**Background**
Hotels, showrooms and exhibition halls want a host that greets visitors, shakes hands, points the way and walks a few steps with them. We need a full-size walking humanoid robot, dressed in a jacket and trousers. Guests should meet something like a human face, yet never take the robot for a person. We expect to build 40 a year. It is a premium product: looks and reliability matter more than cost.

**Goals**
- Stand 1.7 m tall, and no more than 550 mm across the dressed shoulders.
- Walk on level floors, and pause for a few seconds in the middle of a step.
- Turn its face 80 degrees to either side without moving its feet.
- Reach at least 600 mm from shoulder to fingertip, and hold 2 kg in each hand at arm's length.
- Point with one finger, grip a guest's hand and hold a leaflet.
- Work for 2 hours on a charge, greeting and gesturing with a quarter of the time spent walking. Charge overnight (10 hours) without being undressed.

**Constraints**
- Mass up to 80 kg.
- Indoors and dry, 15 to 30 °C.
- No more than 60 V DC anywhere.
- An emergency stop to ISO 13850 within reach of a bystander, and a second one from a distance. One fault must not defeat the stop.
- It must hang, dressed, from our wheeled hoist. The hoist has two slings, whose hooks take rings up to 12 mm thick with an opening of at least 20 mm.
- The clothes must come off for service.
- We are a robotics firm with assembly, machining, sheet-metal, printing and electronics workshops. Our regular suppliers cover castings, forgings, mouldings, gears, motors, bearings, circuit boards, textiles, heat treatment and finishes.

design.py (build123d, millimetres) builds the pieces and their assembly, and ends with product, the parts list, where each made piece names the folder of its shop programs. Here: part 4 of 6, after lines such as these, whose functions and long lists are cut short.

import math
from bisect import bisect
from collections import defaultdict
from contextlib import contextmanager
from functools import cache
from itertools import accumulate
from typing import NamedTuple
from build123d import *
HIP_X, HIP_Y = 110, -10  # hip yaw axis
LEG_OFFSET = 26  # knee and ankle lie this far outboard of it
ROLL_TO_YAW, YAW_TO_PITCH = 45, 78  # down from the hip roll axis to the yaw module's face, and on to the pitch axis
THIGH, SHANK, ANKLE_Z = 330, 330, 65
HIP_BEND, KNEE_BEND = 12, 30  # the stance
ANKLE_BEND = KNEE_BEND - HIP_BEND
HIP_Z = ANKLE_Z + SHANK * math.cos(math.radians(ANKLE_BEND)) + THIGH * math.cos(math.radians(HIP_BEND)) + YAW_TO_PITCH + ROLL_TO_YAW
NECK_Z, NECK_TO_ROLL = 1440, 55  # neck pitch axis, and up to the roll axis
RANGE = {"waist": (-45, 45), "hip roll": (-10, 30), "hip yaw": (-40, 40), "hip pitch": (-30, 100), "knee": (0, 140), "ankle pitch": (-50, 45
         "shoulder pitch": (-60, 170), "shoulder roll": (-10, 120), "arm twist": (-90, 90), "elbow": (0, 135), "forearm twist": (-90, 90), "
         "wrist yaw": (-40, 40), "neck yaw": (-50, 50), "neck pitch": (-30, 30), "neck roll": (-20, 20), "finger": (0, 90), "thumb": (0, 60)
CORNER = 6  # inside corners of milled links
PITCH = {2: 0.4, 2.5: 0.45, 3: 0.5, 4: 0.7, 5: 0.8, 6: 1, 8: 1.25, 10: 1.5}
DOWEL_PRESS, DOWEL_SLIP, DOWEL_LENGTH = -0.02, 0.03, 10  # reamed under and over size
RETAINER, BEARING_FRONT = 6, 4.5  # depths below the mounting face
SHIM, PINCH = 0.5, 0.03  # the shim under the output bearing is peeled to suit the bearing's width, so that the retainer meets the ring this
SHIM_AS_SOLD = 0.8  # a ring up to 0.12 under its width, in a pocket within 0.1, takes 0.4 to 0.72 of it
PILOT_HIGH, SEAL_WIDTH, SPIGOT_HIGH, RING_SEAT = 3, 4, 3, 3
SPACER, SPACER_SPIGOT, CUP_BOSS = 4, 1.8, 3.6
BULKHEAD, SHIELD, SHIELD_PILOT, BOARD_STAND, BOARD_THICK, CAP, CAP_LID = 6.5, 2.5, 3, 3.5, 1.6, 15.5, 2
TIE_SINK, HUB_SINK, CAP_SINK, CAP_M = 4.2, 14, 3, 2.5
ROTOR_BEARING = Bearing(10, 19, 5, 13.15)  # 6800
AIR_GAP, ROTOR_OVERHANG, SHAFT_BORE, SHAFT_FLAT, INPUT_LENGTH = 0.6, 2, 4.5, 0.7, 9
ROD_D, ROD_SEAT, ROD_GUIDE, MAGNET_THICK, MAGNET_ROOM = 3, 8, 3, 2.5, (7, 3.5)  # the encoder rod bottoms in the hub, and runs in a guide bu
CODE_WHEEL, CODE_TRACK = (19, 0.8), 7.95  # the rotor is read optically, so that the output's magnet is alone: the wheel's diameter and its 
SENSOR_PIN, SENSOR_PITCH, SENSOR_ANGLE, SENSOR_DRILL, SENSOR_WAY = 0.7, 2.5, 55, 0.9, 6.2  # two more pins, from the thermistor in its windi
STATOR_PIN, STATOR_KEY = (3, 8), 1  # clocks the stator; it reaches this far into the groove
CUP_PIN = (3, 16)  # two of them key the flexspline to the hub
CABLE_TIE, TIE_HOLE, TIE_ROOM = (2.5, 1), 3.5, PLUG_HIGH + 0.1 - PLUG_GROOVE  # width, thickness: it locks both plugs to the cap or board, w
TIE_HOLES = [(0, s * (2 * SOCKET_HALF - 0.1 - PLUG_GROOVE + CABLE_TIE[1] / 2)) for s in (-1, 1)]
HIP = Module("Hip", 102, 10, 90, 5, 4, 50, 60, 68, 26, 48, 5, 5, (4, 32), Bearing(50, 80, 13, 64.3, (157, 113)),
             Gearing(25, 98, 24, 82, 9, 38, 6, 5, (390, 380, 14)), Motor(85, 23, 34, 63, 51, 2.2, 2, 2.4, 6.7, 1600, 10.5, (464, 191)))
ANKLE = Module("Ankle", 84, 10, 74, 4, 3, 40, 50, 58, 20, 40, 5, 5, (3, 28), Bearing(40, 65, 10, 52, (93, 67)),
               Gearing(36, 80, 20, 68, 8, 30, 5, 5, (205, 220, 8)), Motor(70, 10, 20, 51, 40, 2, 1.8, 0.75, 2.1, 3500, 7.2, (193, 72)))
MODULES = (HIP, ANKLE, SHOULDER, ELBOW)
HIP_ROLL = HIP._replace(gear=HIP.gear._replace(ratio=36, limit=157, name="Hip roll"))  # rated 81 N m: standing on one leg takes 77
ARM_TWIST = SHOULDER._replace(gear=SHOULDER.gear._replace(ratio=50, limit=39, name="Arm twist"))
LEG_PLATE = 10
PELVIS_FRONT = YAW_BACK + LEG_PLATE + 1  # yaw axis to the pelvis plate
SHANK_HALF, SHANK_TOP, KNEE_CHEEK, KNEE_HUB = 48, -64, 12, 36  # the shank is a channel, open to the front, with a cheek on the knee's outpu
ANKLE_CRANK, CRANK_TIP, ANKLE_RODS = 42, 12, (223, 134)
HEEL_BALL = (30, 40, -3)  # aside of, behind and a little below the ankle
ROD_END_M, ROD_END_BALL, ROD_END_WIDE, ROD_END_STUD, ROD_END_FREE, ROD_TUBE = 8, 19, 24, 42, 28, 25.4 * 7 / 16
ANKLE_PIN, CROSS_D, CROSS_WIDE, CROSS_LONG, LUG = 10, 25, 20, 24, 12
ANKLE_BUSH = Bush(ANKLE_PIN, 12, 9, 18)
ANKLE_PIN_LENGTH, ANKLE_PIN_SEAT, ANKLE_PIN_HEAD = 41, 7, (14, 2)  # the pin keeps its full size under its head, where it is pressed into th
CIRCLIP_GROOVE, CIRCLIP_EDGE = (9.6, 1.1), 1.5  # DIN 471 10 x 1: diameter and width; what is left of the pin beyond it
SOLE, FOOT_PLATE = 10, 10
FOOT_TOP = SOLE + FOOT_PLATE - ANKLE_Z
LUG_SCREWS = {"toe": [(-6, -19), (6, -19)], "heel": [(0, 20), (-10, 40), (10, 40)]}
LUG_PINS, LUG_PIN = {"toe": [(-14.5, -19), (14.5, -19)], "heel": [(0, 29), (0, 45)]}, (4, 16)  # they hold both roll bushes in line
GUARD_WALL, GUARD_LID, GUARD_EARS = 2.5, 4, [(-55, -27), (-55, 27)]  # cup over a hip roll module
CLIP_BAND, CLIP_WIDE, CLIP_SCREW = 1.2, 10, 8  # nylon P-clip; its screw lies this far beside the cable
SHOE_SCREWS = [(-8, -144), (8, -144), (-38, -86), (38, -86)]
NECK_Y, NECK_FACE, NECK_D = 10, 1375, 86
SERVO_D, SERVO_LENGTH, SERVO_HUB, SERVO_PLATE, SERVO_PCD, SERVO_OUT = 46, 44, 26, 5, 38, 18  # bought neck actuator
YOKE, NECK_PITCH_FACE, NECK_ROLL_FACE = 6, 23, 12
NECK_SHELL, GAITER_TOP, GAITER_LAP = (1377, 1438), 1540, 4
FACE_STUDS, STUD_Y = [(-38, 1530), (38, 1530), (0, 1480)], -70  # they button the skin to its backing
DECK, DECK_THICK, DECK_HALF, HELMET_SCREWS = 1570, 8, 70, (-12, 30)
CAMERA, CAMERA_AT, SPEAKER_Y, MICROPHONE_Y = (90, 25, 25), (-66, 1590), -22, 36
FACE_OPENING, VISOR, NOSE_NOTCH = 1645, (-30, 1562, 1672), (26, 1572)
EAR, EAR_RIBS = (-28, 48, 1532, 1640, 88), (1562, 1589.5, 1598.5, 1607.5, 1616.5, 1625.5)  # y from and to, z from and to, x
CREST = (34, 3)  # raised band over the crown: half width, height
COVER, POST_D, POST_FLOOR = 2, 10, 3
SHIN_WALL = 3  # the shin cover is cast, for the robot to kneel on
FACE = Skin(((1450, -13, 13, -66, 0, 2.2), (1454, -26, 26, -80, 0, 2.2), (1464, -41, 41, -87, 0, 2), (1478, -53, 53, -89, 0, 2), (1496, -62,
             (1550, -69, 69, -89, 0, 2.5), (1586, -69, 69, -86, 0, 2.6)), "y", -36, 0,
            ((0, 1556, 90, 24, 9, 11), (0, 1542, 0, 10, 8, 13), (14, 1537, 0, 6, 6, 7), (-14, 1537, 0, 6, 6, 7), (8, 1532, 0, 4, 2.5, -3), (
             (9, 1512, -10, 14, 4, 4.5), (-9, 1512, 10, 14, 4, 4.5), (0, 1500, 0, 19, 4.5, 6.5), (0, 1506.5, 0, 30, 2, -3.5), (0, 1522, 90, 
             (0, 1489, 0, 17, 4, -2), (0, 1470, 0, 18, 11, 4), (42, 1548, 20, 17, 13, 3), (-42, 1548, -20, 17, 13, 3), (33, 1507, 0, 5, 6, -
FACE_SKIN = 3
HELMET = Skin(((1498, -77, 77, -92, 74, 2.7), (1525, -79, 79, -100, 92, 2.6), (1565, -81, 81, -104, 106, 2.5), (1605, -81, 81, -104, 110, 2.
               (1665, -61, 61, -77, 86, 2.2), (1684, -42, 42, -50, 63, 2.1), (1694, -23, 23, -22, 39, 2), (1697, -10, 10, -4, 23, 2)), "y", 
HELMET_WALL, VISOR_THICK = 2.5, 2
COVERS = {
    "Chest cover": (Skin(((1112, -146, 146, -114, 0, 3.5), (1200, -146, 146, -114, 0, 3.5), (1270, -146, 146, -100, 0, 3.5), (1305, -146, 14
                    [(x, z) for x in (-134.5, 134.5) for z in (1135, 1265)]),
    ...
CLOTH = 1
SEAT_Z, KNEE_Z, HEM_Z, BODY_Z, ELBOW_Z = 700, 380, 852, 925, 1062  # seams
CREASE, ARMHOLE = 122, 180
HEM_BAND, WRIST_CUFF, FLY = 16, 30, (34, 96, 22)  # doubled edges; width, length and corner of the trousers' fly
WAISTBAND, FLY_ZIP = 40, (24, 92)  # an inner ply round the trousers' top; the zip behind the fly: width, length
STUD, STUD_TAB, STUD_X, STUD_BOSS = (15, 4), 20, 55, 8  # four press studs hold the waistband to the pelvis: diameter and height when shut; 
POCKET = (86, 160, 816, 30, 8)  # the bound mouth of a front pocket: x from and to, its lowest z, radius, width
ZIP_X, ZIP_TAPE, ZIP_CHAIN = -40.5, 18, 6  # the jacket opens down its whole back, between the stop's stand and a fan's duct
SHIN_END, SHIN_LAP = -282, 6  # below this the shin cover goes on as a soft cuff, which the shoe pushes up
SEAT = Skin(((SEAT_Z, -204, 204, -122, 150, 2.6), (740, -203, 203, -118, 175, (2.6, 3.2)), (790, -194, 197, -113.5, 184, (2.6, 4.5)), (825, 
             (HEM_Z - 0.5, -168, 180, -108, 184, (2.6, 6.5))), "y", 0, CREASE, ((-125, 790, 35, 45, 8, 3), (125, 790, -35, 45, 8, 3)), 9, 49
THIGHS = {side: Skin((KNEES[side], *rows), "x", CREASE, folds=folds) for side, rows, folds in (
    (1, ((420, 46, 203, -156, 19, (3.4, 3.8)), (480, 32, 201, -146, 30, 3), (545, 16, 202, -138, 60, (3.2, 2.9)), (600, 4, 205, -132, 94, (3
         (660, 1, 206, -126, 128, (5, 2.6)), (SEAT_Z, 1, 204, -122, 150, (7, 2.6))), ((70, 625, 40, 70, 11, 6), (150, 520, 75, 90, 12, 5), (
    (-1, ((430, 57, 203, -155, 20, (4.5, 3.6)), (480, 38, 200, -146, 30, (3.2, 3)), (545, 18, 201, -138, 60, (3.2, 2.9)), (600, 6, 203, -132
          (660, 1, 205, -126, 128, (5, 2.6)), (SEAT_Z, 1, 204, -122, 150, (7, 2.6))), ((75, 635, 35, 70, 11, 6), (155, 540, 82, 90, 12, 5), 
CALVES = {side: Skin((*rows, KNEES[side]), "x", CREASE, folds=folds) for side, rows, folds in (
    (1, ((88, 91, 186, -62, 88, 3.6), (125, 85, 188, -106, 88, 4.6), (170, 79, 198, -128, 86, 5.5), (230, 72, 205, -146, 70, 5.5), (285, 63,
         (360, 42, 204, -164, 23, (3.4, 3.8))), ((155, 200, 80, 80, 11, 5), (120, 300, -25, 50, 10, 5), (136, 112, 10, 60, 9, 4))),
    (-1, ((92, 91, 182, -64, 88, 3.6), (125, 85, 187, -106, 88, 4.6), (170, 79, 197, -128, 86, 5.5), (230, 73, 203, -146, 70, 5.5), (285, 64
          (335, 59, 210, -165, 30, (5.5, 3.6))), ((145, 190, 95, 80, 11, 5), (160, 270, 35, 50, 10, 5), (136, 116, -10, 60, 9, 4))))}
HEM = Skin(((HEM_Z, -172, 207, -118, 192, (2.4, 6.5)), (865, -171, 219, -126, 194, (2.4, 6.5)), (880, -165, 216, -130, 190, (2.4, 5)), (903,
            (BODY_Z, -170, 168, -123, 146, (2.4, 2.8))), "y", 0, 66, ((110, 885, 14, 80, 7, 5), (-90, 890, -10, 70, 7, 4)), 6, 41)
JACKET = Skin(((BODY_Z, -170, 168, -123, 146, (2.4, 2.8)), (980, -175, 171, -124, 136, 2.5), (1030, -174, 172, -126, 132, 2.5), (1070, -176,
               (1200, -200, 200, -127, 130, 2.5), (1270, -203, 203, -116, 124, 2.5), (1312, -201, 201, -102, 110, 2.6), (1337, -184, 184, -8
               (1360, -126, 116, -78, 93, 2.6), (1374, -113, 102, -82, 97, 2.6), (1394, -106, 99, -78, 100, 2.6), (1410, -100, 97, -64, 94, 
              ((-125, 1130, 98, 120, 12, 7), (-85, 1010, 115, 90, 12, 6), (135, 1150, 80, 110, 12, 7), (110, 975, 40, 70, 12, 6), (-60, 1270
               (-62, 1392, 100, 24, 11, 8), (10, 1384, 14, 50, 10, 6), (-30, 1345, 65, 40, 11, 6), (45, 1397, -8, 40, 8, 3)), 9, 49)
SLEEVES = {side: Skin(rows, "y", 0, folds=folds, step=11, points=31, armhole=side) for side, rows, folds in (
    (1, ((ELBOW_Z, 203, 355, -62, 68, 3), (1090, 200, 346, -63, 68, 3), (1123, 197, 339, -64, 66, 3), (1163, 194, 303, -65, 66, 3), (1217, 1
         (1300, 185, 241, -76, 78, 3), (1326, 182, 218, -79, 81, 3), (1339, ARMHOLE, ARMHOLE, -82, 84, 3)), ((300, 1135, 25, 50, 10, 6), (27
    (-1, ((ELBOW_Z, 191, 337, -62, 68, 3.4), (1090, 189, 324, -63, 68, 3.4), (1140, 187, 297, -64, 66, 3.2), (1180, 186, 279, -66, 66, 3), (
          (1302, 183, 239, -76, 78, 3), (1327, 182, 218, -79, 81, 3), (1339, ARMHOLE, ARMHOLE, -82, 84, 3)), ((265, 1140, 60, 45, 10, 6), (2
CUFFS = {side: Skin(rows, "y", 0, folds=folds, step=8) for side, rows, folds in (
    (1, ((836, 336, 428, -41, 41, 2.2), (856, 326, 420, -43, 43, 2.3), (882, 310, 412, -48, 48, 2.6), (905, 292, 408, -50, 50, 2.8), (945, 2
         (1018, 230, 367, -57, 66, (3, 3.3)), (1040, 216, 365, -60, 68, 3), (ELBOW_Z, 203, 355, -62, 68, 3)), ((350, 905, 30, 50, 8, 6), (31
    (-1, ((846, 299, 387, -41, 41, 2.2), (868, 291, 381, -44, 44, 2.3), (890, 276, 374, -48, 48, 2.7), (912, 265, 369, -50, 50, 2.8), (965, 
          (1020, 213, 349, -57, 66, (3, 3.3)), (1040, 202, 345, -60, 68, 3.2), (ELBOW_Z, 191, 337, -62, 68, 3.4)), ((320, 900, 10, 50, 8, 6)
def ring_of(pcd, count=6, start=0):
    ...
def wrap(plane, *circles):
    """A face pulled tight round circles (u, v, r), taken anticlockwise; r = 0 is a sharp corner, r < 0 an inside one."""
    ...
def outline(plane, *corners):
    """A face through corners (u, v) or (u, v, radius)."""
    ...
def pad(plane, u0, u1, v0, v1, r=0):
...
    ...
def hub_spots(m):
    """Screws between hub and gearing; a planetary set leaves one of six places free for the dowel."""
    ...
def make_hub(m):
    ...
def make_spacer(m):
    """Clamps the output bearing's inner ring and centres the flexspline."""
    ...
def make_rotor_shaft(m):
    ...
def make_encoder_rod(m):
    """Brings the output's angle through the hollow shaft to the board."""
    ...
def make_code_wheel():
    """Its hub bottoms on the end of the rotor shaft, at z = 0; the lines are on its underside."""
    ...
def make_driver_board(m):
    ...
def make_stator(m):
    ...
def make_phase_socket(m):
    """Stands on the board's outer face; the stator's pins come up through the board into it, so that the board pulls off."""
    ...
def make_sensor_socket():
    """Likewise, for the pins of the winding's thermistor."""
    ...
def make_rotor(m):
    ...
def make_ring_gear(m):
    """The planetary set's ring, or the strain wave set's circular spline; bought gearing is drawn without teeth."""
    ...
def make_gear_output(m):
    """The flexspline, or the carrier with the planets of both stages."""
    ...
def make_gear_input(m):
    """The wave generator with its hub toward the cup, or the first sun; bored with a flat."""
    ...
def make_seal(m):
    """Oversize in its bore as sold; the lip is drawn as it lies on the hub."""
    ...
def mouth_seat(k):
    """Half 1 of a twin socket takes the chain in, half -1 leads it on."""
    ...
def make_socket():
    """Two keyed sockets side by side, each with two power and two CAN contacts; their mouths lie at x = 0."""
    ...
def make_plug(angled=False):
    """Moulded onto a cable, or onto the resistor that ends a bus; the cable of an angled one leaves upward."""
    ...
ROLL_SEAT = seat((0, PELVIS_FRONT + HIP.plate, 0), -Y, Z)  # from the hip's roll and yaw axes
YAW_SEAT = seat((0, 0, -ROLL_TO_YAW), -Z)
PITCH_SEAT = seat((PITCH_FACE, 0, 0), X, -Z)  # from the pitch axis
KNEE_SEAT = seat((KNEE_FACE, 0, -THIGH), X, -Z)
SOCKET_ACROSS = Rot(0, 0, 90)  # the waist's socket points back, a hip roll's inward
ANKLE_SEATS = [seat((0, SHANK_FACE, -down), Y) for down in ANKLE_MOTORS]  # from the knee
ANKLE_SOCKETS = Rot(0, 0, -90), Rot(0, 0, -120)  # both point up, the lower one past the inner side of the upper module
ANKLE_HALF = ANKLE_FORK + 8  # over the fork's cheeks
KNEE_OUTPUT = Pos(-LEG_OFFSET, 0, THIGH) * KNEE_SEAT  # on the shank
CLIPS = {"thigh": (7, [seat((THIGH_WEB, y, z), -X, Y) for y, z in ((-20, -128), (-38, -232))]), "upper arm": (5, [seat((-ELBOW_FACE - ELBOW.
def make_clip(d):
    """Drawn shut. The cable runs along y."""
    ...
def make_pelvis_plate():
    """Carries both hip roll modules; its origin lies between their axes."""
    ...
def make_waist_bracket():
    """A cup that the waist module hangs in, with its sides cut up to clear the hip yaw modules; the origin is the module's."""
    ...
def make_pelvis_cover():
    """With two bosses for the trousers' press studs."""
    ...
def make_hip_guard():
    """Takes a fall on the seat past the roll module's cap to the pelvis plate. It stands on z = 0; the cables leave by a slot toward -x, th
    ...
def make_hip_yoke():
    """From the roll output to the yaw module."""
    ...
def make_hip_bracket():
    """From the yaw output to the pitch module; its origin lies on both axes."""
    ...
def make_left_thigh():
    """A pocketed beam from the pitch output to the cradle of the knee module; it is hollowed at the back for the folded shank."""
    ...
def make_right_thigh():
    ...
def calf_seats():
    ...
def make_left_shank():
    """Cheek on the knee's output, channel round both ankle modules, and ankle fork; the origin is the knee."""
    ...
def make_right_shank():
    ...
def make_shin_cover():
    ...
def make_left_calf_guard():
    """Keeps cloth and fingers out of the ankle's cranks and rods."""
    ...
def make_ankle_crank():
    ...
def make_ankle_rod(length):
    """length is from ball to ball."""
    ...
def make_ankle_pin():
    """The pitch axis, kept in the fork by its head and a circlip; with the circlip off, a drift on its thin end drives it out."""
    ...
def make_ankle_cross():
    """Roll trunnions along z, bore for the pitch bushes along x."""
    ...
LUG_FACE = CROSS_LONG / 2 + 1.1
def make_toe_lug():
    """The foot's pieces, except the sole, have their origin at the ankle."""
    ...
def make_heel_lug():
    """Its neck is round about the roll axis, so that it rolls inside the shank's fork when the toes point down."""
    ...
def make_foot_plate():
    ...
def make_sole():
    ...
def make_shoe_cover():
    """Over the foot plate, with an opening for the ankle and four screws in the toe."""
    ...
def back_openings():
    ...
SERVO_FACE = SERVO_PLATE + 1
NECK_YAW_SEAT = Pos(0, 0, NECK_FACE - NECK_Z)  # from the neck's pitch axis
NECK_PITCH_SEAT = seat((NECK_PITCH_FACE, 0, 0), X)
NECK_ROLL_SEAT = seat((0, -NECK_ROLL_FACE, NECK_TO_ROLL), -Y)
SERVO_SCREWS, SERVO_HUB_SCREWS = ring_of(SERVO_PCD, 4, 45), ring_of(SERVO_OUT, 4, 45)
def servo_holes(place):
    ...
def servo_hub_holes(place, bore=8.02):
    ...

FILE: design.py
def make_neck_yoke():
    """From the yaw output to the pitch actuator."""
    r, low, out = SERVO_D / 2 + 3, NECK_FACE - NECK_Z + SERVO_FACE, NECK_PITCH_FACE + SERVO_PLATE
    with BuildPart() as yoke:
        extrude(outline(at_y(-r), (-16, low), (out, low), (out, r), (NECK_PITCH_FACE, r), (NECK_PITCH_FACE, low + YOKE, CORNER), (-16, low + YOKE)), 2 * r, Y)
        extrude(wrap(at_x(-20), (0, 0, r), (-r, low, 0), (r, low, 0)), 60, X, mode=Mode.INTERSECT)
        extrude(outline(at_z(low), (-16, -r, 8), (out, -r), (out, r), (-16, r, 8)), 90, Z, mode=Mode.INTERSECT)
        servo_hub_holes(NECK_YAW_SEAT)
        servo_holes(NECK_PITCH_SEAT)
        for turn in (0, 180):
            holes(tapped(3), Pos(0, 0, -NECK_Z) * Rot(0, 0, turn) * post_seats("Neck shell")[0])
    return yoke.part


def make_head_yoke():
    """From the pitch output to the roll actuator."""
    r, inner, front = SERVO_D / 2 + 3, NECK_PITCH_FACE + SERVO_FACE, -NECK_ROLL_FACE - SERVO_PLATE
    out, top = inner + YOKE, NECK_TO_ROLL + r
    with BuildPart() as yoke:
        extrude(outline(at_z(-17), (-r, front), (out, front), (out, 17), (inner, 17), (inner, -NECK_ROLL_FACE, CORNER), (-r, -NECK_ROLL_FACE)), top + 17, Z)
        extrude(wrap(at_x(-30), (0, 0, 17), (17, top - 22, 0), (-6, top, 0), (front, top, 0)), 70, X, mode=Mode.INTERSECT)
        cut = pad(at_y(front), -r, inner, -17, top) - wrap(at_y(front), (0, NECK_TO_ROLL, r), (inner, NECK_TO_ROLL - r, 0), (inner, top, 0))
        extrude(cut, 40, Y, mode=Mode.SUBTRACT)
        servo_hub_holes(NECK_PITCH_SEAT)
        servo_holes(NECK_ROLL_SEAT)
    return yoke.part


def make_neck_gaiter():
    """Four-way stretch knit that gives 60 % at 15 N; a full nod draws it out by 22 %."""
    return make_ring(NECK_D + 0.1, NECK_D + 0.1 + 2 * CLOTH, GAITER_TOP - NECK_SHELL[1] + GAITER_LAP)


# ================================================================ head, drawn where it stands
FACE_CORE = shrunk(FACE, -1, FACE_SKIN, FACE_SKIN, -1, ((0, 1548, 90, 18, 9, 9),))
CAMERA_SCREWS = [(-22.5, CAMERA_AT[0]), (22.5, CAMERA_AT[0])]


def face_studs():
    """Mushroom studs on the inside of the skin."""
    stud = Solid.revolve(half_section((0, -20), (4, -20), (4, 0.05), (5.4, 0.05), (5.4, 1), (3, 4), (0, 4)), 360, Axis.Z)
    return [seat((x, STUD_Y, z), Y) * stud for x, z in FACE_STUDS]


def make_face_skin():
    with BuildPart() as skin:
        add(filled(FACE, -1))
        add(filled(FACE_CORE, -1).cut(*face_studs()), mode=Mode.SUBTRACT)
    return skin.part


def make_skull():
    """Plate on the roll output, collar for the gaiter, deck for the sensors, and the backing of the face"""
    roll, top = Pos(0, NECK_Y, NECK_Z) * NECK_ROLL_SEAT, DECK + DECK_THICK
    back, axis = NECK_Y - NECK_ROLL_FACE - SERVO_FACE, NECK_Z + NECK_TO_ROLL
    with BuildPart() as skull:
        add(block(-80, 80, -120, 0, DECK, top))
        with Locations(*(seat((x, STUD_Y, z), -Y) for x, z in FACE_STUDS)):
            Cylinder(POST_D / 2, 40, align=UPRIGHT)
        add(filled(FACE_CORE, -1, 1.2), mode=Mode.INTERSECT)
        add(panel(FACE_CORE, -1, COVER, 0.1))
        holes(drilled((4.2, 40)), seat((0, STUD_Y, 0), Y), [(x, -z) for x, z in FACE_STUDS])
        add(block(-80, 80, -120, 0, 1400, 1469), mode=Mode.SUBTRACT)
        extrude(outline(at_z(DECK), *both_sides((60, -40), (60, -33), (DECK_HALF, -23), (DECK_HALF, 70, 30))), DECK_THICK, Z)
        extrude(wrap(at_y(back), (0, axis, 16), (28, GAITER_TOP - 3, 0), (28, DECK + 1, 0), (-28, DECK + 1, 0), (-28, GAITER_TOP - 3, 0)), YOKE, -Y)
        extrude(pad(at_z(GAITER_TOP - 1), -3, 3, back - 1, 45), DECK - GAITER_TOP + 2, Z)
        with Locations((0, NECK_Y, GAITER_TOP - GAITER_LAP)):
            Cylinder(NECK_D / 2, GAITER_LAP, align=UPRIGHT)
        add(block(-32, 32, CAMERA_AT[0] - 8, CAMERA_AT[0] + 8, top - 1, CAMERA_AT[1]))
        servo_hub_holes(roll, 8.3)
        holes(drilled((6.5, 60)), roll * Pos(0, 0, 110), SERVO_HUB_SCREWS)  # for the driver
        holes(screw_hole(3, CAMERA_AT[1] - DECK, 14), seat((0, 0, DECK), -Z), [(x, -y) for x, y in CAMERA_SCREWS])
        holes(drilled((36.2, 3), (30, DECK_THICK)), Pos(0, SPEAKER_Y - 16, top))
        holes(drilled((9, 60)), Pos(14, 42, top))  # cable way
        for s in (1, -1):
            holes(drilled((4, 7)), seat((s * DECK_HALF, 0, DECK + DECK_THICK / 2), s * X), [(y, 0) for y in HELMET_SCREWS])
    return skull.part


def make_helmet(side):
    """The front (-1) or rear (1) shell, with its half of both ear pads."""
    y0, y1, z0, z1, out = EAR
    mine = block(-100, 100, *sorted((HELMET.part + 0.1 * side, 200 * side)), 1400, 1800)
    with BuildPart() as shell:
        add(filled(HELMET, side))
        add(Pos(0, 0, CREST[1]) * filled(HELMET, side) & block(-CREST[0], CREST[0], -120, 120, VISOR[2] + 3, 1800))
        add(filled(shrunk(HELMET, side, HELMET_WALL, -1, HELMET_WALL), side), mode=Mode.SUBTRACT)
        for s in (1, -1):
            for x, less in ((DECK_HALF + 0.5, 0), (out - 6, 0), (out, 8)):
                add(outline(at_x(s * x), (y0 + less, z0 + less, 14 - less), (y1 - less, z0 + 14 + less, 22 - less), (y1 - less, z1 - less, 30 - less), (y0 + less, z1 - less, 18 - less)))
            loft(ruled=True)
            for z in EAR_RIBS:
                extrude(pad(at_x(s * (out - 1)), y0 + 12, y1 - 14, z - 1.5, z + 1.5), 3, s * X)
            with Locations(seat((s * DECK_HALF, HELMET_SCREWS[side > 0], DECK + DECK_THICK / 2), s * X)):
                Cylinder(POST_D / 2, 6, align=UPRIGHT)
            holes(screw_hole(3, 40, 40 - POST_FLOOR), seat((s * (DECK_HALF + 40), HELMET_SCREWS[side > 0], DECK + DECK_THICK / 2), s * X))
            with BuildSketch(at_x(s * 60)):  # sound reaches the microphones here
                with Locations((HELMET.part + side * 14, 1603)):
                    with GridLocations(0, 9, 1, 3):
                        SlotOverall(18, 3.5)
            extrude(amount=s * 40, mode=Mode.SUBTRACT)
        add(mine, mode=Mode.INTERSECT)
        if side < 0:
            extrude(outline(at_x(-100), (FACE.part + 2, 1490), (FACE.part + 2, FACE_OPENING, 20), (-130, FACE_OPENING), (-130, 1490)), 200, X, mode=Mode.SUBTRACT)
            with BuildSketch(at_z(1660)):  # vents over the visor
                with Locations((0, -44)):
                    with GridLocations(22, 0, 3, 1):
                        SlotOverall(16, 4)
            extrude(amount=50, mode=Mode.SUBTRACT)
    return shell.part


def nose_notch():
    half, top = NOSE_NOTCH
    return outline(at_y(-130), (-half - 8, VISOR[1] - 3), (half + 8, VISOR[1] - 3), (0, top + 2, 30))


def make_visor():
    with BuildPart() as visor:
        add(panel(HELMET, -1, VISOR_THICK, -VISOR_THICK - 0.15))
        add(block(-100, 100, -130, *VISOR), mode=Mode.INTERSECT)
        extrude(nose_notch(), 60, Y, mode=Mode.SUBTRACT)
    return visor.part

def make_camera():
    wide, deep, high = CAMERA
    with BuildPart() as camera:
        extrude(pad(at_y(-deep / 2), -wide / 2, wide / 2, 0, high, 10), deep, Y)
        holes(drilled((9, 1.5)), seat((0, -deep / 2, high / 2), -Y), [(-32, 0), (-17, 0), (4, 0), (32, 0)])
        holes(drilled((3, 6)), seat((0, 0, 0), -Z), [(x, 0) for x, _ in CAMERA_SCREWS])
    return camera.part


def make_speaker():
    with BuildPart() as speaker:
        revolve(half_section((0, 1.8), (14, 1.8), (31, 0), (36, 0), (36, 2.6), (18, 3.6), (18, 5.5), (0, 5.5)), Axis.Z)
    return speaker.part


# ================================================================ clothes, drawn where they hang; a limb's rows are those of a left limb
@cache
def make_panel(skin, half, side=1, between=None):
    """One shaped panel; between gives its upright seams."""
    with BuildPart() as cloth:
        add(panel(skin, half, CLOTH))
        if between:
            add(block(*between, -300, 300, 0, 1700), mode=Mode.INTERSECT)
        if skin == JACKET and half > 0:
            extrude(back_openings(), 100, Y, mode=Mode.SUBTRACT)
    return mirror(cloth.part, Plane.YZ) if side < 0 else cloth.part


def make_band(skin, half, side, zone, inset=-CLOTH):
    """A second ply on a panel or cover, or behind it; zone gives its corners (x, z)."""
    with BuildPart() as cloth:
        add(panel(skin, half, CLOTH, inset))
        extrude(outline(at_y(-300), *zone), 600, Y, mode=Mode.INTERSECT)
    return mirror(cloth.part, Plane.YZ) if side < 0 else cloth.part


def bands():
    """By name: what make_band takes."""
    zone = lambda top, low=-SHANK, x0=-500, x1=500: ((x0, low), (x1, low), (x1, top), (x0, top))
    waist, hem, top = SEAT.rows[-1][0] - WAISTBAND, HEM_Z + HEM_BAND, HEM_Z + 1
    near, far, low, r, wide = POCKET
    out = {"Ankle cuff": (COVERS["Shin cover"][0], -1, 1, zone(SHIN_END + SHIN_LAP), COVER - SHIN_WALL - CLOTH), "Rear waistband": (SEAT, 1, 1, zone(top, waist), CLOTH), "Front hem band": (HEM, -1, 1, zone(hem)),
           "Rear hem band": (HEM, 1, 1, zone(hem, x0=ZIP_X + ZIP_TAPE / 2)), "Right rear hem band": (HEM, 1, 1, zone(hem, x1=ZIP_X - ZIP_TAPE / 2))}
    for side, s in ((1, "Left"), (-1, "Right")):
        out[f"{s} front waistband"] = SEAT, -1, 1, zone(top, waist, side * FLY_ZIP[0] / 2, side * 500), CLOTH
        mouth = (near, top, 0), (near, low, r), (far, low, 0), (far, low + wide, 0), (near + wide, low + wide, r - wide), (near + wide, top, 0)
        out[f"{s} pocket binding"] = SEAT, -1, 1, [(side * x, *rest) for x, *rest in mouth]
        for half, name in ((-1, "front"), (1, "rear")):
            out[f"{s} {name} cuff band"] = CUFFS[side], half, side, zone(CUFFS[side].rows[0][0] + WRIST_CUFF)
    return out


def on_seat(half, x, z):
    """A place on the flat of the trousers' front or back; z points outward, and on the front y points up."""
    low, top = (Vector(x, row[3 + (half > 0)], row[0]) for row in (SEAT.rows[2], SEAT.rows[-1]))
    return seat(low + (top - low) * (z - low.Z) / (top.Z - low.Z), (top - low).cross(X) * half)


def stud_seats(half):
    """The faces of the bosses that carry the press studs, left then right: on the pelvis cover in front, on the hip guards behind."""
    return [on_seat(half, s * (HIP_X if half > 0 else STUD_X), HIP_Z) * Pos(0, 0, -2 * CLOTH - STUD[1]) for s in (1, -1)]


def make_stud():
    """Its screw goes down from z = 0."""
    d, high = STUD
    with BuildPart() as stud:
        revolve(half_section((0, -4), (3, -4), (3, 0), (d - 1, 0), (d - 1, 0.5), (9, 0.5), (9, 1.8), (9.8, 2.2), (9.8, high - 0.8, 0.4), (7, high - 0.8), (7, 1.5), (0, 1.5)), Axis.Z)
    return stud.part


def make_stud_socket():
    """Its spring ring lies behind the stud's head; it comes set in a tab of woven tape, which is sewn on."""
    d, high = STUD
    with BuildPart() as socket:
        revolve(half_section((9.05, 0.6), (12, 0.6), (12, high - 0.6), (d, high - 0.6), (d, high), (0, high), (0, high - 0.7), (9.9, high - 0.7), (9.9, 2.2), (9.05, 1.75)), Axis.Z)
        extrude(pad(at_z(high), -STUD_TAB / 2, STUD_TAB / 2, -STUD_TAB / 2, STUD_TAB / 2), 0.6, -Z)
    return socket.part


def make_fly_zip():
    """Shut; its tapes lie under z = 0, and it hangs from y = 0."""
    wide, long = FLY_ZIP
    with BuildPart() as zipper:
        extrude(pad(at_z(0), -wide / 2, wide / 2, -long, 0), CLOTH, -Z)
        extrude(pad(at_z(0), -ZIP_CHAIN / 2, ZIP_CHAIN / 2, 5 - long, -5), 2.5, -Z)
        extrude(pad(at_z(0), -5, 5, -18, -4, 2), 4, -Z)
    return zipper.part


def make_jacket_zip():
    """Shut, as it lies on the jacket: tapes, chain, slider and pull."""
    top = JACKET.rows[-1][0]
    strips = [(skin, *strip, HEM_Z - 1, top + 1) for skin in (HEM, JACKET) for strip in ((ZIP_TAPE, CLOTH, CLOTH), (ZIP_CHAIN - 1, 2, 2.5))]
    with BuildPart() as zipper:
        for skin, wide, proud, thick, low, high in (*strips, (JACKET, 12, 4.5, 4, top - 24, top - 6), (JACKET, 8, 5.5, 1.5, top - 46, top - 14)):
            add(panel(skin, 1, thick, -proud) & block(ZIP_X - wide / 2, ZIP_X + wide / 2, 0, 300, low, high))
    return zipper.part


def make_fly():
    """It hangs from y = 0 of its own plane, on the wearer's left."""
    wide, long, corner = FLY
    with BuildPart() as fly:
        extrude(outline(at_z(0), (0, 0), (0, -long), (wide, -long, corner), (wide, 0)), CLOTH, Z)
    return fly.part


def panels():
    """By name: what make_panel takes."""
    out = {}
    for part, skin, reach in (("hem", HEM, 300), ("jacket", JACKET, ARMHOLE)):
        out[f"Front {part} panel"] = skin, -1, 1, (-reach, reach)
        out[f"Rear {part} panel"], out[f"Right rear {part} panel"] = (skin, 1, 1, (ZIP_X + ZIP_CHAIN / 2, reach)), (skin, 1, 1, (-reach, ZIP_X - ZIP_CHAIN / 2))
    for half, name, inside in ((-1, "front", "inner"), (1, "rear", "outer")):
        for side, s in ((1, "Left"), (-1, "Right")):
            out[f"{s} {name} seat panel"] = SEAT, half, 1, tuple(sorted((0, 300 * side)))
            out[f"{s} {inside} thigh panel"], out[f"{s} {inside} calf panel"] = (THIGHS[side], half, side, None), (CALVES[side], half, side, None)
            out[f"{s} {name} sleeve panel"], out[f"{s} {name} cuff panel"] = (SLEEVES[side], half, side, None), (CUFFS[side], half, side, None)
    return out


# ================================================================ the book-keeping of the assembly
SHAPES, PIECES, PLACES, BODIES = {}, {}, defaultdict(list), defaultdict(list)
JOINS, JOINTS, LOOPS, COUPLES, DRIVES, TOOLS, CABLES, SLINGS, ORDER = [], [], [], [], [], [], [], [], [[]]
LINKS, PORTS = {}, {}  # each body's own frame; places where cables end, with x pointing out
ANGLED, SWAPPED = ("arm twist", "wrist"), ("knee", "arm twist", "wrist")  # sockets whose cables have angled plugs; those that are fed by their second half, which lies nearer the cable's way
SIDES = {1: "left", -1: "right"}


def made(name, build, material, finish, **more):
    SHAPES[name], PIECES[name] = cache(build), {"folder": name.lower().replace(" ", "_"), "material": material, "finish": finish, **more}


def bought(name, build, sold_as, finish=None, grams=None, material=None, **more):
    given = {"finish": finish, "grams": grams, "material": material}
    SHAPES[name], PIECES[name] = cache(build), {"bought": sold_as, **{k: v for k, v in given.items() if v}, **more}


def thread(m, start, end, male=False):
    return {"male": male, "d": m, "pitch": PITCH[m], "from": list(start), "to": list(end)}


class Link(NamedTuple):
    """A place on a body, given as on the left side; side -1 mirrors it."""
    body: str
    frame: Location
    side: int = 1

    def __mul__(self, place):
        return self._replace(frame=self.frame * place)

    def point(self, p=(0, 0, 0)):
        v = (self.frame * Pos(p)).position
        return [round(c, 4) for c in (self.side * v.X, v.Y, v.Z)]

    def way(self, d):
        v = (self.frame * Pos(Vector(d).normalized())).position - self.frame.position
        return [round(c, 7) for c in (self.side * v.X, v.Y, v.Z)]

    def place(self, even):
        """even names the axis across which the piece is symmetric, or was mirrored."""
        x, z = Vector(self.way(X)), Vector(self.way(Z))
        return Plane(self.point(), x * (self.side if even == "x" else 1), z * (self.side if even == "z" else 1)).location


def copy(piece, link, even="y"):
    PLACES[piece].append(link.place(even))
    BODIES[link.body].append(f"{piece}-{len(PLACES[piece])}")
    return BODIES[link.body][-1]


def step(names, link=None, way=Z, travel=0):
    ORDER[-1].append({"put": names, **({"from": link.way(way), "travel": travel} if travel else {})})


def put(piece, link, way=Z, travel=0, even="y", **joined):
    """Adds one copy in a step of its own; joined is press=, glue= and so on, with the other copy."""
    name = copy(piece, link, even)
    step([name], link, way, travel)
    JOINS.extend([name, other, how] for how, other in joined.items())
    return name


@contextmanager
def group(name):
    """What is put inside is built aside; step(["@name"], ...) then fits it."""
    ORDER.append([])
    yield "@" + name
    steps = ORDER.pop()
    ORDER[-1].append({"group": name, "steps": steps})


def screws(m, length, link, spots=((0, 0),), sunk=0):
    """Screws whose heads bear on link's xy plane; all in metal go in with medium threadlocker."""
    piece = f"Screw M{m}x{length}"
    if piece not in PIECES:
        bought(piece, lambda: make_screw(m, length), f"ISO4762 M{m}x{length}", "blackened steel")
    names = [copy(piece, link * Pos(u, v)) for u, v in spots]
    step(names, link, Z, length + sunk + 1)
    return names


def pin(d, length, link, travel, **joined):
    piece = f"Pin {d}x{length}"
    if piece not in PIECES:
        bought(piece, lambda: make_ring(0, d, length), f"ISO2338 {d}x{length}")
    return put(piece, link, Z, travel, **joined)


def pins(d, length, link, spots, tight):
    """Dowels that stand on link's xy plane, pressed into tight."""
    for u, v in spots:
        pin(d, length, link * Pos(u, v), length + 2, press=tight)


def joint(name, kind, on, body, axis, **more):
    """A joint at the origin of on; on the right side it turns the mirrored way."""
    JOINTS.append({"name": name, "type": kind, "on": on.body, "moves": body, "at": on.point(), "axis": [c * (1 if kind == "slide" else on.side) for c in on.way(axis)], **more})


def hinge(name, on, body, axis, angle=0, limits=None):
    """The link that a hinge carries, turned to the angle at which it is drawn."""
    joint(name, "hinge", on, body, axis, **({"range": [v - angle for v in limits]} if limits else {}))
    LINKS[body] = Link(body, on.frame * Location((0, 0, 0), tuple(axis), angle), on.side)
    return LINKS[body]


def loop(first, second, axis=Z, **more):
    LOOPS.append({"between": [first.body, second.body], "at": second.point(), "axis": second.way(axis), **more})


def copies(piece):
    return [place * SHAPES[piece]() for place in PLACES[piece]]


def root(f, low, high):
    """Where f changes its sign."""
    for _ in range(50):
        middle = (low + high) / 2
        low, high = (middle, high) if f(middle) * f(low) > 0 else (low, middle)
    return low


def aim(body, start, end, across, side):
    """A link at start whose z points to end, and whose x lies near across."""
    z = (end - start).normalized()
    return Link(body, Plane(start, across - z * across.dot(z), z).location, side)


# ================================================================ joint modules
ALLOY, LIGHT_ALLOY, ANODISED = "aluminium 7075-T6", "aluminium 6061-T6", "black anodised"


def list_module(m):
    n, b, g, s = m.name, m.bearing, m.gear, m.motor
    for name, build, material in (("retainer", make_retainer, ALLOY), ("gear housing", make_gear_housing, ALLOY), ("motor housing", make_motor_housing, ALLOY),
                                  ("end shield", make_end_shield, LIGHT_ALLOY), ("cap", make_cap, LIGHT_ALLOY)):
        made(f"{n} {name}", lambda build=build: build(m), material, ANODISED)
    made(f"{n} hub", lambda: make_hub(m), ALLOY, "dark grey anodised")
    made(f"{n} rotor shaft", lambda: make_rotor_shaft(m), ALLOY, "aluminium")
    made(f"{n} encoder rod", lambda: make_encoder_rod(m), "stainless steel 303", "stainless steel")
    made(f"{n} driver board", lambda: make_driver_board(m), "FR4", "green")
    if g.cup:
        made(f"{n} spacer", lambda: make_spacer(m), ALLOY, "aluminium")
    sold = f"crossed roller bearing {b.bore} x {b.od} x {b.width}, split outer ring"
    bought(f"{n} bearing outer ring", lambda: make_outer_ring(b), sold, "ground steel", b.grams[0], "bearing steel")
    bought(f"{n} bearing inner ring", lambda: make_inner_ring(b), sold, "ground steel", b.grams[1], "bearing steel")
    sold = f"frameless torque motor {s.od} x {s.stack}, bore {s.bore}, {s.torque} N m, 48 V, with a 10 k NTC thermistor in its winding"
    bought(f"{n} stator", lambda: make_stator(m), sold, "copper", s.grams[0], "laminated silicon steel, copper")
    bought(f"{n} rotor", lambda: make_rotor(m), sold, "nickel", s.grams[1], "steel ring with neodymium magnets")
    bought(f"{n} phase socket", lambda: make_phase_socket(m), f"keyed bottom-entry board socket, 3 poles for pins of {s.wire} mm, 30 A", "black plastic", 1.5, "PA6 with brass contacts")
    bought(f"{n} shim", lambda: make_ring(b.pitch + 3, b.od - 0.1, SHIM), f"laminated shim ring for a bearing of {b.od} mm, {SHIM_AS_SOLD} thick as sold, peeled to suit in layers of 0.025",
           "stainless steel", round((b.od ** 2 - (b.pitch + 3) ** 2) / 320, 1), "stainless steel")
    bought(f"{n} seal", lambda: make_seal(m), f"shaft seal {m.hub} x {m.seal} x {SEAL_WIDTH}, NBR", "black rubber", m.hub / 12, "rubber NBR")
    list_gearing(m)


def list_gearing(m):
    g, top = m.gear, m.bearing_back + SPACER_SPIGOT
    sold = f"strain wave reducer, cup component set {round(g.pitch_d / 2.54)} with dowel holes, {g.ratio} to 1" if g.cup else f"planetary reducer, two-stage component set {g.od} mm, {g.ratio} to 1"
    tapped_in = {} if g.cup else {"threads": [thread(g.m, (x, y, top), (x, y, top - 8.5)) for x, y in hub_spots(m)]}
    for name, build, grams, more in zip(gear_names(m), (make_ring_gear, make_gear_output, make_gear_input), g.grams, ({}, tapped_in, {})):
        bought(name, lambda build=build: build(m), sold, "bright steel", grams, "alloy steel", **more)


def gear_names(m):
    return [f"{m.gear.name or m.name} {part}" for part in (("circular spline", "flexspline", "wave generator") if m.gear.cup else ("ring gear", "planet carrier", "sun gear"))]


def socket_half(name, k):
    return PORTS[name] * mouth_seat(-k if name.partition(" ")[2] in SWAPPED else k)


def plug_in(name, socket, last=False):
    """Fills a twin socket's first half, then its second; last ends a chain."""
    plug = "Angled bus plug" if name.partition(" ")[2] in ANGLED else "Bus plug"
    return [put(piece, socket_half(name, k), X, 20, press=socket) for k, piece in ((1, plug), (-1, "Bus terminator" if last else plug))]


def tie_on(link, *held, piece="Cable tie"):
    """A tie through two holes in a wall, and round what it holds."""
    tie = copy(piece, link)
    ORDER[-1].append({"put": [tie], "in_place": "tied"})
    JOINS.extend([tie, other, "tie"] for other in held)


def rotor_bearing(case, rotor, z, travel):
    rings = [copy("Rotor bearing outer ring", case * Pos(0, 0, z)), copy("Rotor bearing inner ring", rotor * Pos(0, 0, z))]
    step(rings, case, -Z, travel)
    return rings


def module(m, name, case, output, turns=None, lever=1.0, partner=None, last=False):
    """Builds one module aside, for the driven joint name. case and output are its place on the two bodies; turns is the output's own joint, if a linkage follows; last ends a chain."""
    n, g, (ring, carrier, sun), flip = m.name, m.gear, gear_names(m), Rot(180, 0, 0)
    out_joint = next(j for j in JOINTS if j["name"] == (turns or name))
    JOINTS.append({"name": name + " rotor", "type": "hinge", "on": case.body, "moves": name + " rotor", "at": case.point(), "axis": out_joint["axis"]})
    rotor = case._replace(body=name + " rotor")
    with group(name + " module") as built:
        housing = put(f"{n} gear housing", case)
        pins(*m.ring_pin, case * Pos(0, 0, m.ring_front + m.pin_reach) * flip, m.ring_pins, housing)
        put(f"{n} shim", case * Pos(0, 0, m.bearing_back - SHIM), Z, 20)
        rings = [copy(f"{n} bearing outer ring", case * Pos(0, 0, m.bearing_back)), copy(f"{n} bearing inner ring", output * Pos(0, 0, m.bearing_back))]
        step(rings, case, Z, 20)
        retainer = put(f"{n} retainer", case, Z, 10)
        put(f"{n} seal", case * Pos(0, 0, PILOT_HIGH - SEAL_WIDTH), Z, 10, press=retainer)
        hub = put(f"{n} hub", output, Z, 25)
        pin(m.dowel, DOWEL_LENGTH, output * Pos(m.out_pcd / 2, 0, m.face - DOWEL_LENGTH / 2 - 1), 12, press=hub)
        if g.cup:  # the M4 screws, class 12.9, hold 90 N m (size 17: 54) by friction; the dowels take shocks beyond that
            pins(*CUP_PIN, output * Pos(0, 0, m.bearing_back - SPACER - CUP_BOSS + CUP_PIN[1]) * flip, m.cup_pins, hub)
            put(f"{n} spacer", output, -Z, 40)
            driven = put(carrier, output, -Z, 40)
            screws(g.m, 16, output * Pos(0, 0, m.bearing_back - SPACER - CUP_BOSS) * flip, hub_spots(m))
        else:
            driven = put(carrier, output, -Z, 40)
            screws(g.m, 20 if g.m == 6 else 16, output * Pos(0, 0, m.face - HUB_SINK), hub_spots(m))
        put(ring, case, -Z, 30)
        with group(name + " motor") as motor:
            shell = put(f"{n} motor housing", case)
            pin(*STATOR_PIN, case * m.stator_pin, 12, press=shell)
            front = rotor_bearing(case, rotor, m.ring_back - BULKHEAD, 50)
            shaft = put(f"{n} rotor shaft", rotor, -Z, 70, press=front[1])
            stator, magnets = copy(f"{n} stator", case), copy(f"{n} rotor", rotor)
            step([stator, magnets], case, -Z, 55)
            rear = rotor_bearing(case, rotor, m.rear_bearing, 15)
            put(f"{n} end shield", case, -Z, 20)
            screws(CAP_M, 8, case * Pos(0, 0, m.end - SHIELD) * flip, m.shield_screws)
            put("Code wheel", rotor * Pos(0, 0, m.magnets), -Z, 10, glue=shaft)
            put("Encoder rod bush", rotor * Pos(0, 0, m.magnets + MAGNET_ROOM[1]), -Z, 12, press=shaft)
            driver = put(sun, rotor, Z, 12, glue=shaft)
            JOINS.extend([[front[0], shell, "press"], [rear[1], shaft, "press"], [stator, shell, "glue"], [magnets, shaft, "glue"]])
        step([motor], case, -Z, 15)
        screws(m.tie_m, m.tie_length, case * Pos(0, 0, -TIE_SINK), ring_of(m.pcd))
        rod = put(f"{n} encoder rod", output * Pos(0, 0, m.magnets), -Z, m.rod_length + 5, glue=hub)
        put("Output magnet", output * Pos(0, 0, m.magnets), -Z, 10, glue=rod)
        on_board = case * Pos(0, 0, m.board) * flip
        PORTS[name] = on_board * Pos(m.socket, 0, BOARD_THICK)
        with group(name + " driver") as electronics:
            board = put(f"{n} driver board", on_board)
            put(f"{n} phase socket", on_board * Pos(0, 0, BOARD_THICK), Z, 10, solder=board)
            put("Sensor socket", on_board * m.board_sensor * Pos(0, 0, BOARD_THICK), Z, 10, solder=board)
            socket = put("Bus socket", PORTS[name], Z, 10, solder=board)
        step([electronics], case, -Z, 10)
        screws(CAP_M, 6, on_board * Pos(0, 0, BOARD_THICK), ring_of(2 * m.board_screw, 2, 90))
        cap = put(f"{n} cap", case, -Z, 20)
        screws(CAP_M, 20, case * Pos(0, 0, m.back + CAP_SINK) * flip, ring_of(m.cap_pcd, 4, 45))
        tie_on(case * m.tie, cap, *plug_in(name, socket, last))
    ratio = g.ratio * (-1 if g.cup else 1) * (1 if out_joint["on"] == case.body else -1)
    COUPLES.append({"follows": name + " rotor", "drive": turns or name, "ratio": ratio, "between": [driver, driven], "unit": True})
    gain = g.ratio * (0.7 if g.cup else 0.94)  # with the gearing's efficiency
    DRIVES.append({"joint": name, "by": [stator, magnets], "rated": math.floor(m.motor.torque * gain * lever), "peak": math.floor(min(m.motor.peak * gain, g.limit) * lever),
                   "speed": math.floor(m.motor.rpm * 6 / g.ratio * (0.9 if partner else 1)), "brake": False, **({"with": partner} if partner else {})})
    return built


def mount(m, name, case, output, travel=20, **more):
    """A module, fitted from behind its link's plate and screwed to it."""
    step([module(m, name, case, output, **more)], case, -Z, travel)
    mount_screws(m, case)


def mount_screws(m, case):
    grip = m.plate - sink_of(m.mount_m)
    screws(m.mount_m, screw_length(m.mount_m, grip + RETAINER), case * Pos(0, 0, grip), ring_of(m.pcd, start=30))


def hub_screws(m, output, thick, sunk=False):
    grip = thick - sink_of(m.out_m) * sunk
    screws(m.out_m, screw_length(m.out_m, grip), output * Pos(0, 0, m.face + grip), ring_of(m.out_pcd, start=30))


def list_modules():
    for m in MODULES:
        list_module(m)
    list_gearing(HIP_ROLL)
    list_gearing(ARM_TWIST)
    bought("Rotor bearing outer ring", lambda: make_ring(ROTOR_BEARING.pitch + 0.25, ROTOR_BEARING.od, ROTOR_BEARING.width), "BEARING 6800")
    bought("Rotor bearing inner ring", lambda: make_ring(ROTOR_BEARING.bore, ROTOR_BEARING.pitch - 0.25, ROTOR_BEARING.width), "BEARING 6800")
    bought("Code wheel", make_code_wheel, f"reflective code wheel {CODE_WHEEL[0]} mm on a hub for a shaft of {ROTOR_BEARING.bore}, 625 lines and an index", "aluminium", 0.9, "aluminium")
    bought("Output magnet", lambda: make_ring(ROD_D + 0.04, 6, MAGNET_THICK), "diametric encoder ring magnet 6 x 3 x 2.5, N48H", "nickel", 0.4, "neodymium")
    bought("Sensor socket", make_sensor_socket, f"bottom-entry board socket, 2 poles at {SENSOR_PITCH} mm", "black plastic", 0.2, "PA6 with brass contacts")
    bought("Cable tie", lambda: make_cable_tie(TIE_HOLES[1][1], TIE_ROOM), "cable tie 2.5 x 100, nylon, 80 N", "black plastic", 0.3, "pa66", flexible=True)
    bought("Encoder rod bush", lambda: make_ring(ROD_D + 0.05, SHAFT_BORE + 0.04, ROD_GUIDE), f"polymer plain bush {ROD_D} x {SHAFT_BORE} x {ROD_GUIDE}", "dark grey plastic", 0.1, "PA6")
    bought("Bus socket", make_socket, "twin keyed board socket, right angle, each half with 2 power contacts of 30 A and 2 CAN contacts", "yellow plastic", 4, "PA6 with brass contacts")
    bought("Bus plug", make_plug, "keyed cable plug with 2 power contacts of 30 A and 2 CAN contacts", "yellow plastic", 3, "PA6 with brass contacts")
    bought("Angled bus plug", lambda: make_plug(True), "keyed angled cable plug with 2 power contacts of 30 A and 2 CAN contacts", "yellow plastic", 3, "PA6 with brass contacts")
    bought("Bus terminator", make_plug, "keyed blind plug with a CAN terminator of 120 ohm", "black plastic", 2.5, "PA6 with brass contacts")


# ================================================================ pelvis and legs
def list_legs():
    for name, build in (("Pelvis plate", make_pelvis_plate), ("Waist bracket", make_waist_bracket), ("Hip yoke", make_hip_yoke), ("Hip bracket", make_hip_bracket),
                        ("Left thigh", make_left_thigh), ("Right thigh", make_right_thigh), ("Left shank", make_left_shank), ("Right shank", make_right_shank),
                        ("Ankle crank", make_ankle_crank), ("Toe lug", make_toe_lug), ("Heel lug", make_heel_lug), ("Foot plate", make_foot_plate)):
        made(name, build, ALLOY, ANODISED)
    for name, length in zip(("Long ankle rod", "Short ankle rod"), ANKLE_RODS):
        made(name, lambda length=length: make_ankle_rod(length), ALLOY, ANODISED)
    for name, build in (("Hip guard", make_hip_guard), ("Left calf guard", make_left_calf_guard), ("Right calf guard", lambda: mirror(make_left_calf_guard(), Plane.YZ))):
        made(name, build, PRINT, "dark grey plastic")
    made("Shin cover", make_shin_cover, "aluminium A356-T6", "dark grey paint")
    made("Pelvis cover", make_pelvis_cover, PRINT, "dark grey plastic")
    made("Ankle cuff", lambda: make_band(*bands()["Ankle cuff"]), "fabric", "#77797d cloth")
    made("Ankle cross", make_ankle_cross, "alloy steel 42CrMo4", "blackened steel")
    made("Ankle pin", make_ankle_pin, "alloy steel 42CrMo4", "ground steel")
    made("Shoe cover", make_shoe_cover, "PA12", "#3d4350 plastic")
    made("Sole", make_sole, "rubber", "black rubber")
    b = ANKLE_BUSH
    bought("Ankle bush", lambda: make_bush(b), f"flanged composite bush {b.bore} x {b.od} x {b.length}, flange {b.flange}", "bronze", 3, "steel with bronze and PTFE")
    sold = "high-misalignment rod end M8, male, bore 8, 32 degrees, 12 kN"
    bought("Rod end body", make_rod_end_body, sold, "zinc steel", 26, "zinc steel", threads=[thread(ROD_END_M, (0, 0, -ROD_END_STUD), (0, 0, -16), True)])
    bought("Rod end ball", make_rod_end_ball, sold, "chrome", 21, "bearing steel")
    bought("Jam nut", lambda: make_nut(ROD_END_M, 13, 4), "ISO4035 M8")
    bought("Circlip", make_circlip, "shaft circlip DIN 471 10 x 1, groove 9.6 x 1.1", "blackened spring steel", 0.4, "spring steel")
    for d in sorted({d for d, _ in CLIPS.values()}):
        bought(f"Cable clip {d}", lambda d=d: make_clip(d), f"nylon P-clip {d} mm, {CLIP_WIDE} wide, M4, black", "black plastic", 0.7, "pa6", flexible=True)


def fit_clips(name, link):
    d, places = CLIPS[name]
    for place in places:
        put(f"Cable clip {d}", link * place, Z, 10)
        screws(4, 8, link * place * Pos(d / 2 + CLIP_SCREW, 0, 2 * CLIP_BAND))


def build_foot(cross, foot):
    with group(foot.body) as built:
        with group(cross.body):
            block = put("Ankle cross", cross * seat((0, 0, 0), Y), even="x")
            for s in (1, -1):
                put("Ankle bush", cross * seat((s * CROSS_WIDE / 2, 0, 0), s * X), Z, 12, press=block)
        plate = put("Foot plate", foot, even="x")
        for name, s in (("Heel", 1), ("Toe", -1)):
            with group(f"{foot.body} {name.lower()} lug") as lug:
                eye = put(f"{name} lug", foot, even="x")
                put("Ankle bush", foot * seat((0, s * LUG_FACE, 0), -s * Y), Z, 12, press=eye)
            step([lug], foot, Z if s > 0 else -Y, 15)
            under = foot * seat((0, 0, FOOT_TOP - FOOT_PLATE), -Z, -X)
            pins(*LUG_PIN, under * Pos(0, 0, -LUG_PIN[1]), LUG_PINS[name.lower()], plate)
            screws(5, 14, under * Pos(0, 0, -sink_of(5)), LUG_SCREWS[name.lower()])
            if s > 0:
                step(["@" + cross.body], foot, -Y, 15)
        put("Shoe cover", foot, Z, 70, "x")
        screws(3, 10, foot * Pos(0, 0, FOOT_TOP + POST_FLOOR), SHOE_SCREWS)
        put("Sole", foot * Pos(0, 0, -ANKLE_Z), -Z, 5, "x", glue=plate)
    return built


def build_ankle_drive(name, partner, k, shank, foot, lever):
    """Module, crank and rod: the upper module works the inner side of the heel, the lower one the outer side."""
    s, case, length = 2 * k - 1, shank * ANKLE_SEATS[k], ANKLE_RODS[k]
    heel = foot * seat((s * HEEL_BALL[0], *HEEL_BALL[1:]), s * X)
    tip = Pos(ANKLE_CRANK, 0, ANKLE.face + CRANK_TIP + ROD_END_WIDE / 2)
    angle = root(lambda a: ((case.frame * Rot(0, 0, a) * tip).position - heel.frame.position).length - length, 110 - 180 * k, 250 - 180 * k)
    crank = hinge(f"{name} crank", case, f"{name} crank", Z, angle)
    mount(ANKLE, name, case * ANKLE_SOCKETS[k], crank, 40, turns=f"{name} crank", lever=lever, partner=partner, last=k == 1)
    put("Ankle crank", crank, Z, 10)
    hub_screws(ANKLE, crank, LEG_PLATE, sunk=True)
    top, across = crank * tip, Vector(shank._replace(side=1).way(X))
    rod = aim(f"{name} rod", heel.frame.position, top.frame.position, across, shank.side)
    joint(rod.body, "ball", top, rod.body, Z)
    loop(rod, heel, type="ball")
    return rod, top, heel


def build_ankle_rod(k, rod, top, heel):
    length = ANKLE_RODS[k]
    with group(rod.body) as built:
        put(("Long ankle rod", "Short ankle rod")[k], rod)
        for end, ball in ((rod * Pos(0, 0, length), top), (rod * Rot(0, 0, 90) * Rot(180, 0, 0), heel)):
            with group(f"{rod.body} end on {ball.body}") as rod_end:
                step([copy("Rod end body", end), copy("Rod end ball", ball)])
                put("Jam nut", end * Pos(0, 0, -ROD_END_FREE), -Z, 15)
            step([rod_end], end, Z, 15)
    step([built], top, Z, 25)
    for ball in (top, heel):
        screws(ROD_END_M, 35, ball * Pos(0, 0, ROD_END_WIDE / 2))

def build_leg(pelvis, side):
    s = SIDES[side] + " "
    hip = pelvis._replace(side=side) * Pos(HIP_X, HIP_Y, HIP_Z)
    yoke = hinge(s + "hip roll", hip, s + "hip yoke", -Y, 0, RANGE["hip roll"])
    bracket = hinge(s + "hip yaw", yoke * Pos(0, 0, -ROLL_TO_YAW - YAW_TO_PITCH), s + "hip bracket", Z, 0, RANGE["hip yaw"])
    thigh = hinge(s + "hip pitch", bracket, s + "thigh", -X, HIP_BEND, RANGE["hip pitch"])
    knee = thigh * Pos(LEG_OFFSET, 0, -THIGH)
    shank = hinge(s + "knee", knee, s + "shank", X, KNEE_BEND, RANGE["knee"])
    cross = hinge(s + "ankle pitch", shank * Pos(0, 0, -SHANK), s + "ankle cross", -X, ANKLE_BEND, RANGE["ankle pitch"])
    foot = hinge(s + "ankle roll", cross, s + "foot", Y, 0, RANGE["ankle roll"])

    mount(HIP_ROLL, s + "hip roll", hip * ROLL_SEAT * SOCKET_ACROSS, yoke * ROLL_SEAT)
    guard = hip * seat((0, PELVIS_FRONT + HIP.plate, 0), Y)
    cup = put("Hip guard", guard, Z, 120)
    screws(4, 12, guard * Pos(0, 0, POST_FLOOR + 1), GUARD_EARS)
    put("Insert", pelvis * stud_seats(1)[side < 0], Z, 6, press=cup)
    put("Hip yoke", yoke, -Y, 10, "x")
    hub_screws(HIP, yoke * ROLL_SEAT, LEG_PLATE)
    yaw_output = bracket * Pos(0, 0, YAW_TO_PITCH + ROLL_TO_YAW) * YAW_SEAT
    mount(ANKLE, s + "hip yaw", yoke * YAW_SEAT * Rot(0, 0, 120), yaw_output)
    put("Hip bracket", bracket, -Z, 10)
    hub_screws(ANKLE, yaw_output, LEG_PLATE)
    mount(HIP, s + "hip pitch", bracket * PITCH_SEAT * Rot(0, 0, -120), thigh * PITCH_SEAT, 16)

    with group(s + "leg") as leg:
        put(s.capitalize() + "thigh", thigh, even="x")
        fit_clips("thigh", thigh)
        mount(HIP, s + "knee", thigh * KNEE_SEAT * Rot(0, 0, 60), shank * KNEE_OUTPUT, 45)
        with group(s + "lower leg") as lower:
            bone = put(s.capitalize() + "shank", shank, even="x")
            step([build_foot(cross, foot)], shank, -Z, 30)
            thin_end = shank * seat((ANKLE_HALF - ANKLE_PIN_LENGTH, 0, -SHANK), X)
            axle = put("Ankle pin", thin_end, Z, 42, press=bone)
            put("Circlip", thin_end * Pos(0, 0, CIRCLIP_EDGE), -Z, 5, "x", snap=axle)
            levers = 2 * HEEL_BALL[1] / ANKLE_CRANK * 0.94, 2 * HEEL_BALL[0] / ANKLE_CRANK * 0.94  # both modules work on each axis
            names = s + "ankle pitch", s + "ankle roll"  # either has its whole range; the controller lessens the roll as the toes point down
            rods = [build_ankle_drive(names[k], names[1 - k], k, shank, foot, levers[k]) for k in (0, 1)]
            for k in (0, 1):
                build_ankle_rod(k, *rods[k])
            put("Ankle cuff", shank, -Y, 30, "x", glue=fit_cover("Shin cover", shank, "x", travel=100))
        step([lower], shank, X, 10)
        hub_screws(HIP, shank * KNEE_OUTPUT, KNEE_CHEEK, sunk=True)
        put(s.capitalize() + "calf guard", shank, Y, 60, "x")
        for place in calf_seats():
            screws(3, 8, shank * place * Pos(0, 0, POST_FLOOR))
        fit_cover("thigh cover", thigh, "x", True, 120)
    step([leg], thigh, X, 10)
    hub_screws(HIP, thigh * PITCH_SEAT, LEG_PLATE)
    return thigh, shank, foot


# ================================================================ covers
PRINT = "PA12"


def fit_cover(name, link, even="y", handed=False, travel=60, finish="dark grey plastic", piece=None):
    piece = piece or (f"{SIDES[link.side].capitalize()} {name}" if handed else name)
    if piece not in PIECES:
        made(piece, lambda: mirror(make_cover(name), Plane.YZ) if handed and link.side < 0 else make_cover(name), PRINT, finish)
    seats = post_seats(name)
    cover = copy(piece, link, even)
    step([cover], link * seats[0], Z, travel)
    screws(3, 8, link * seats[0] * Pos(0, 0, POST_FLOOR), [tuple((seats[0].inverse() * s).position)[:2] for s in seats])
    return cover
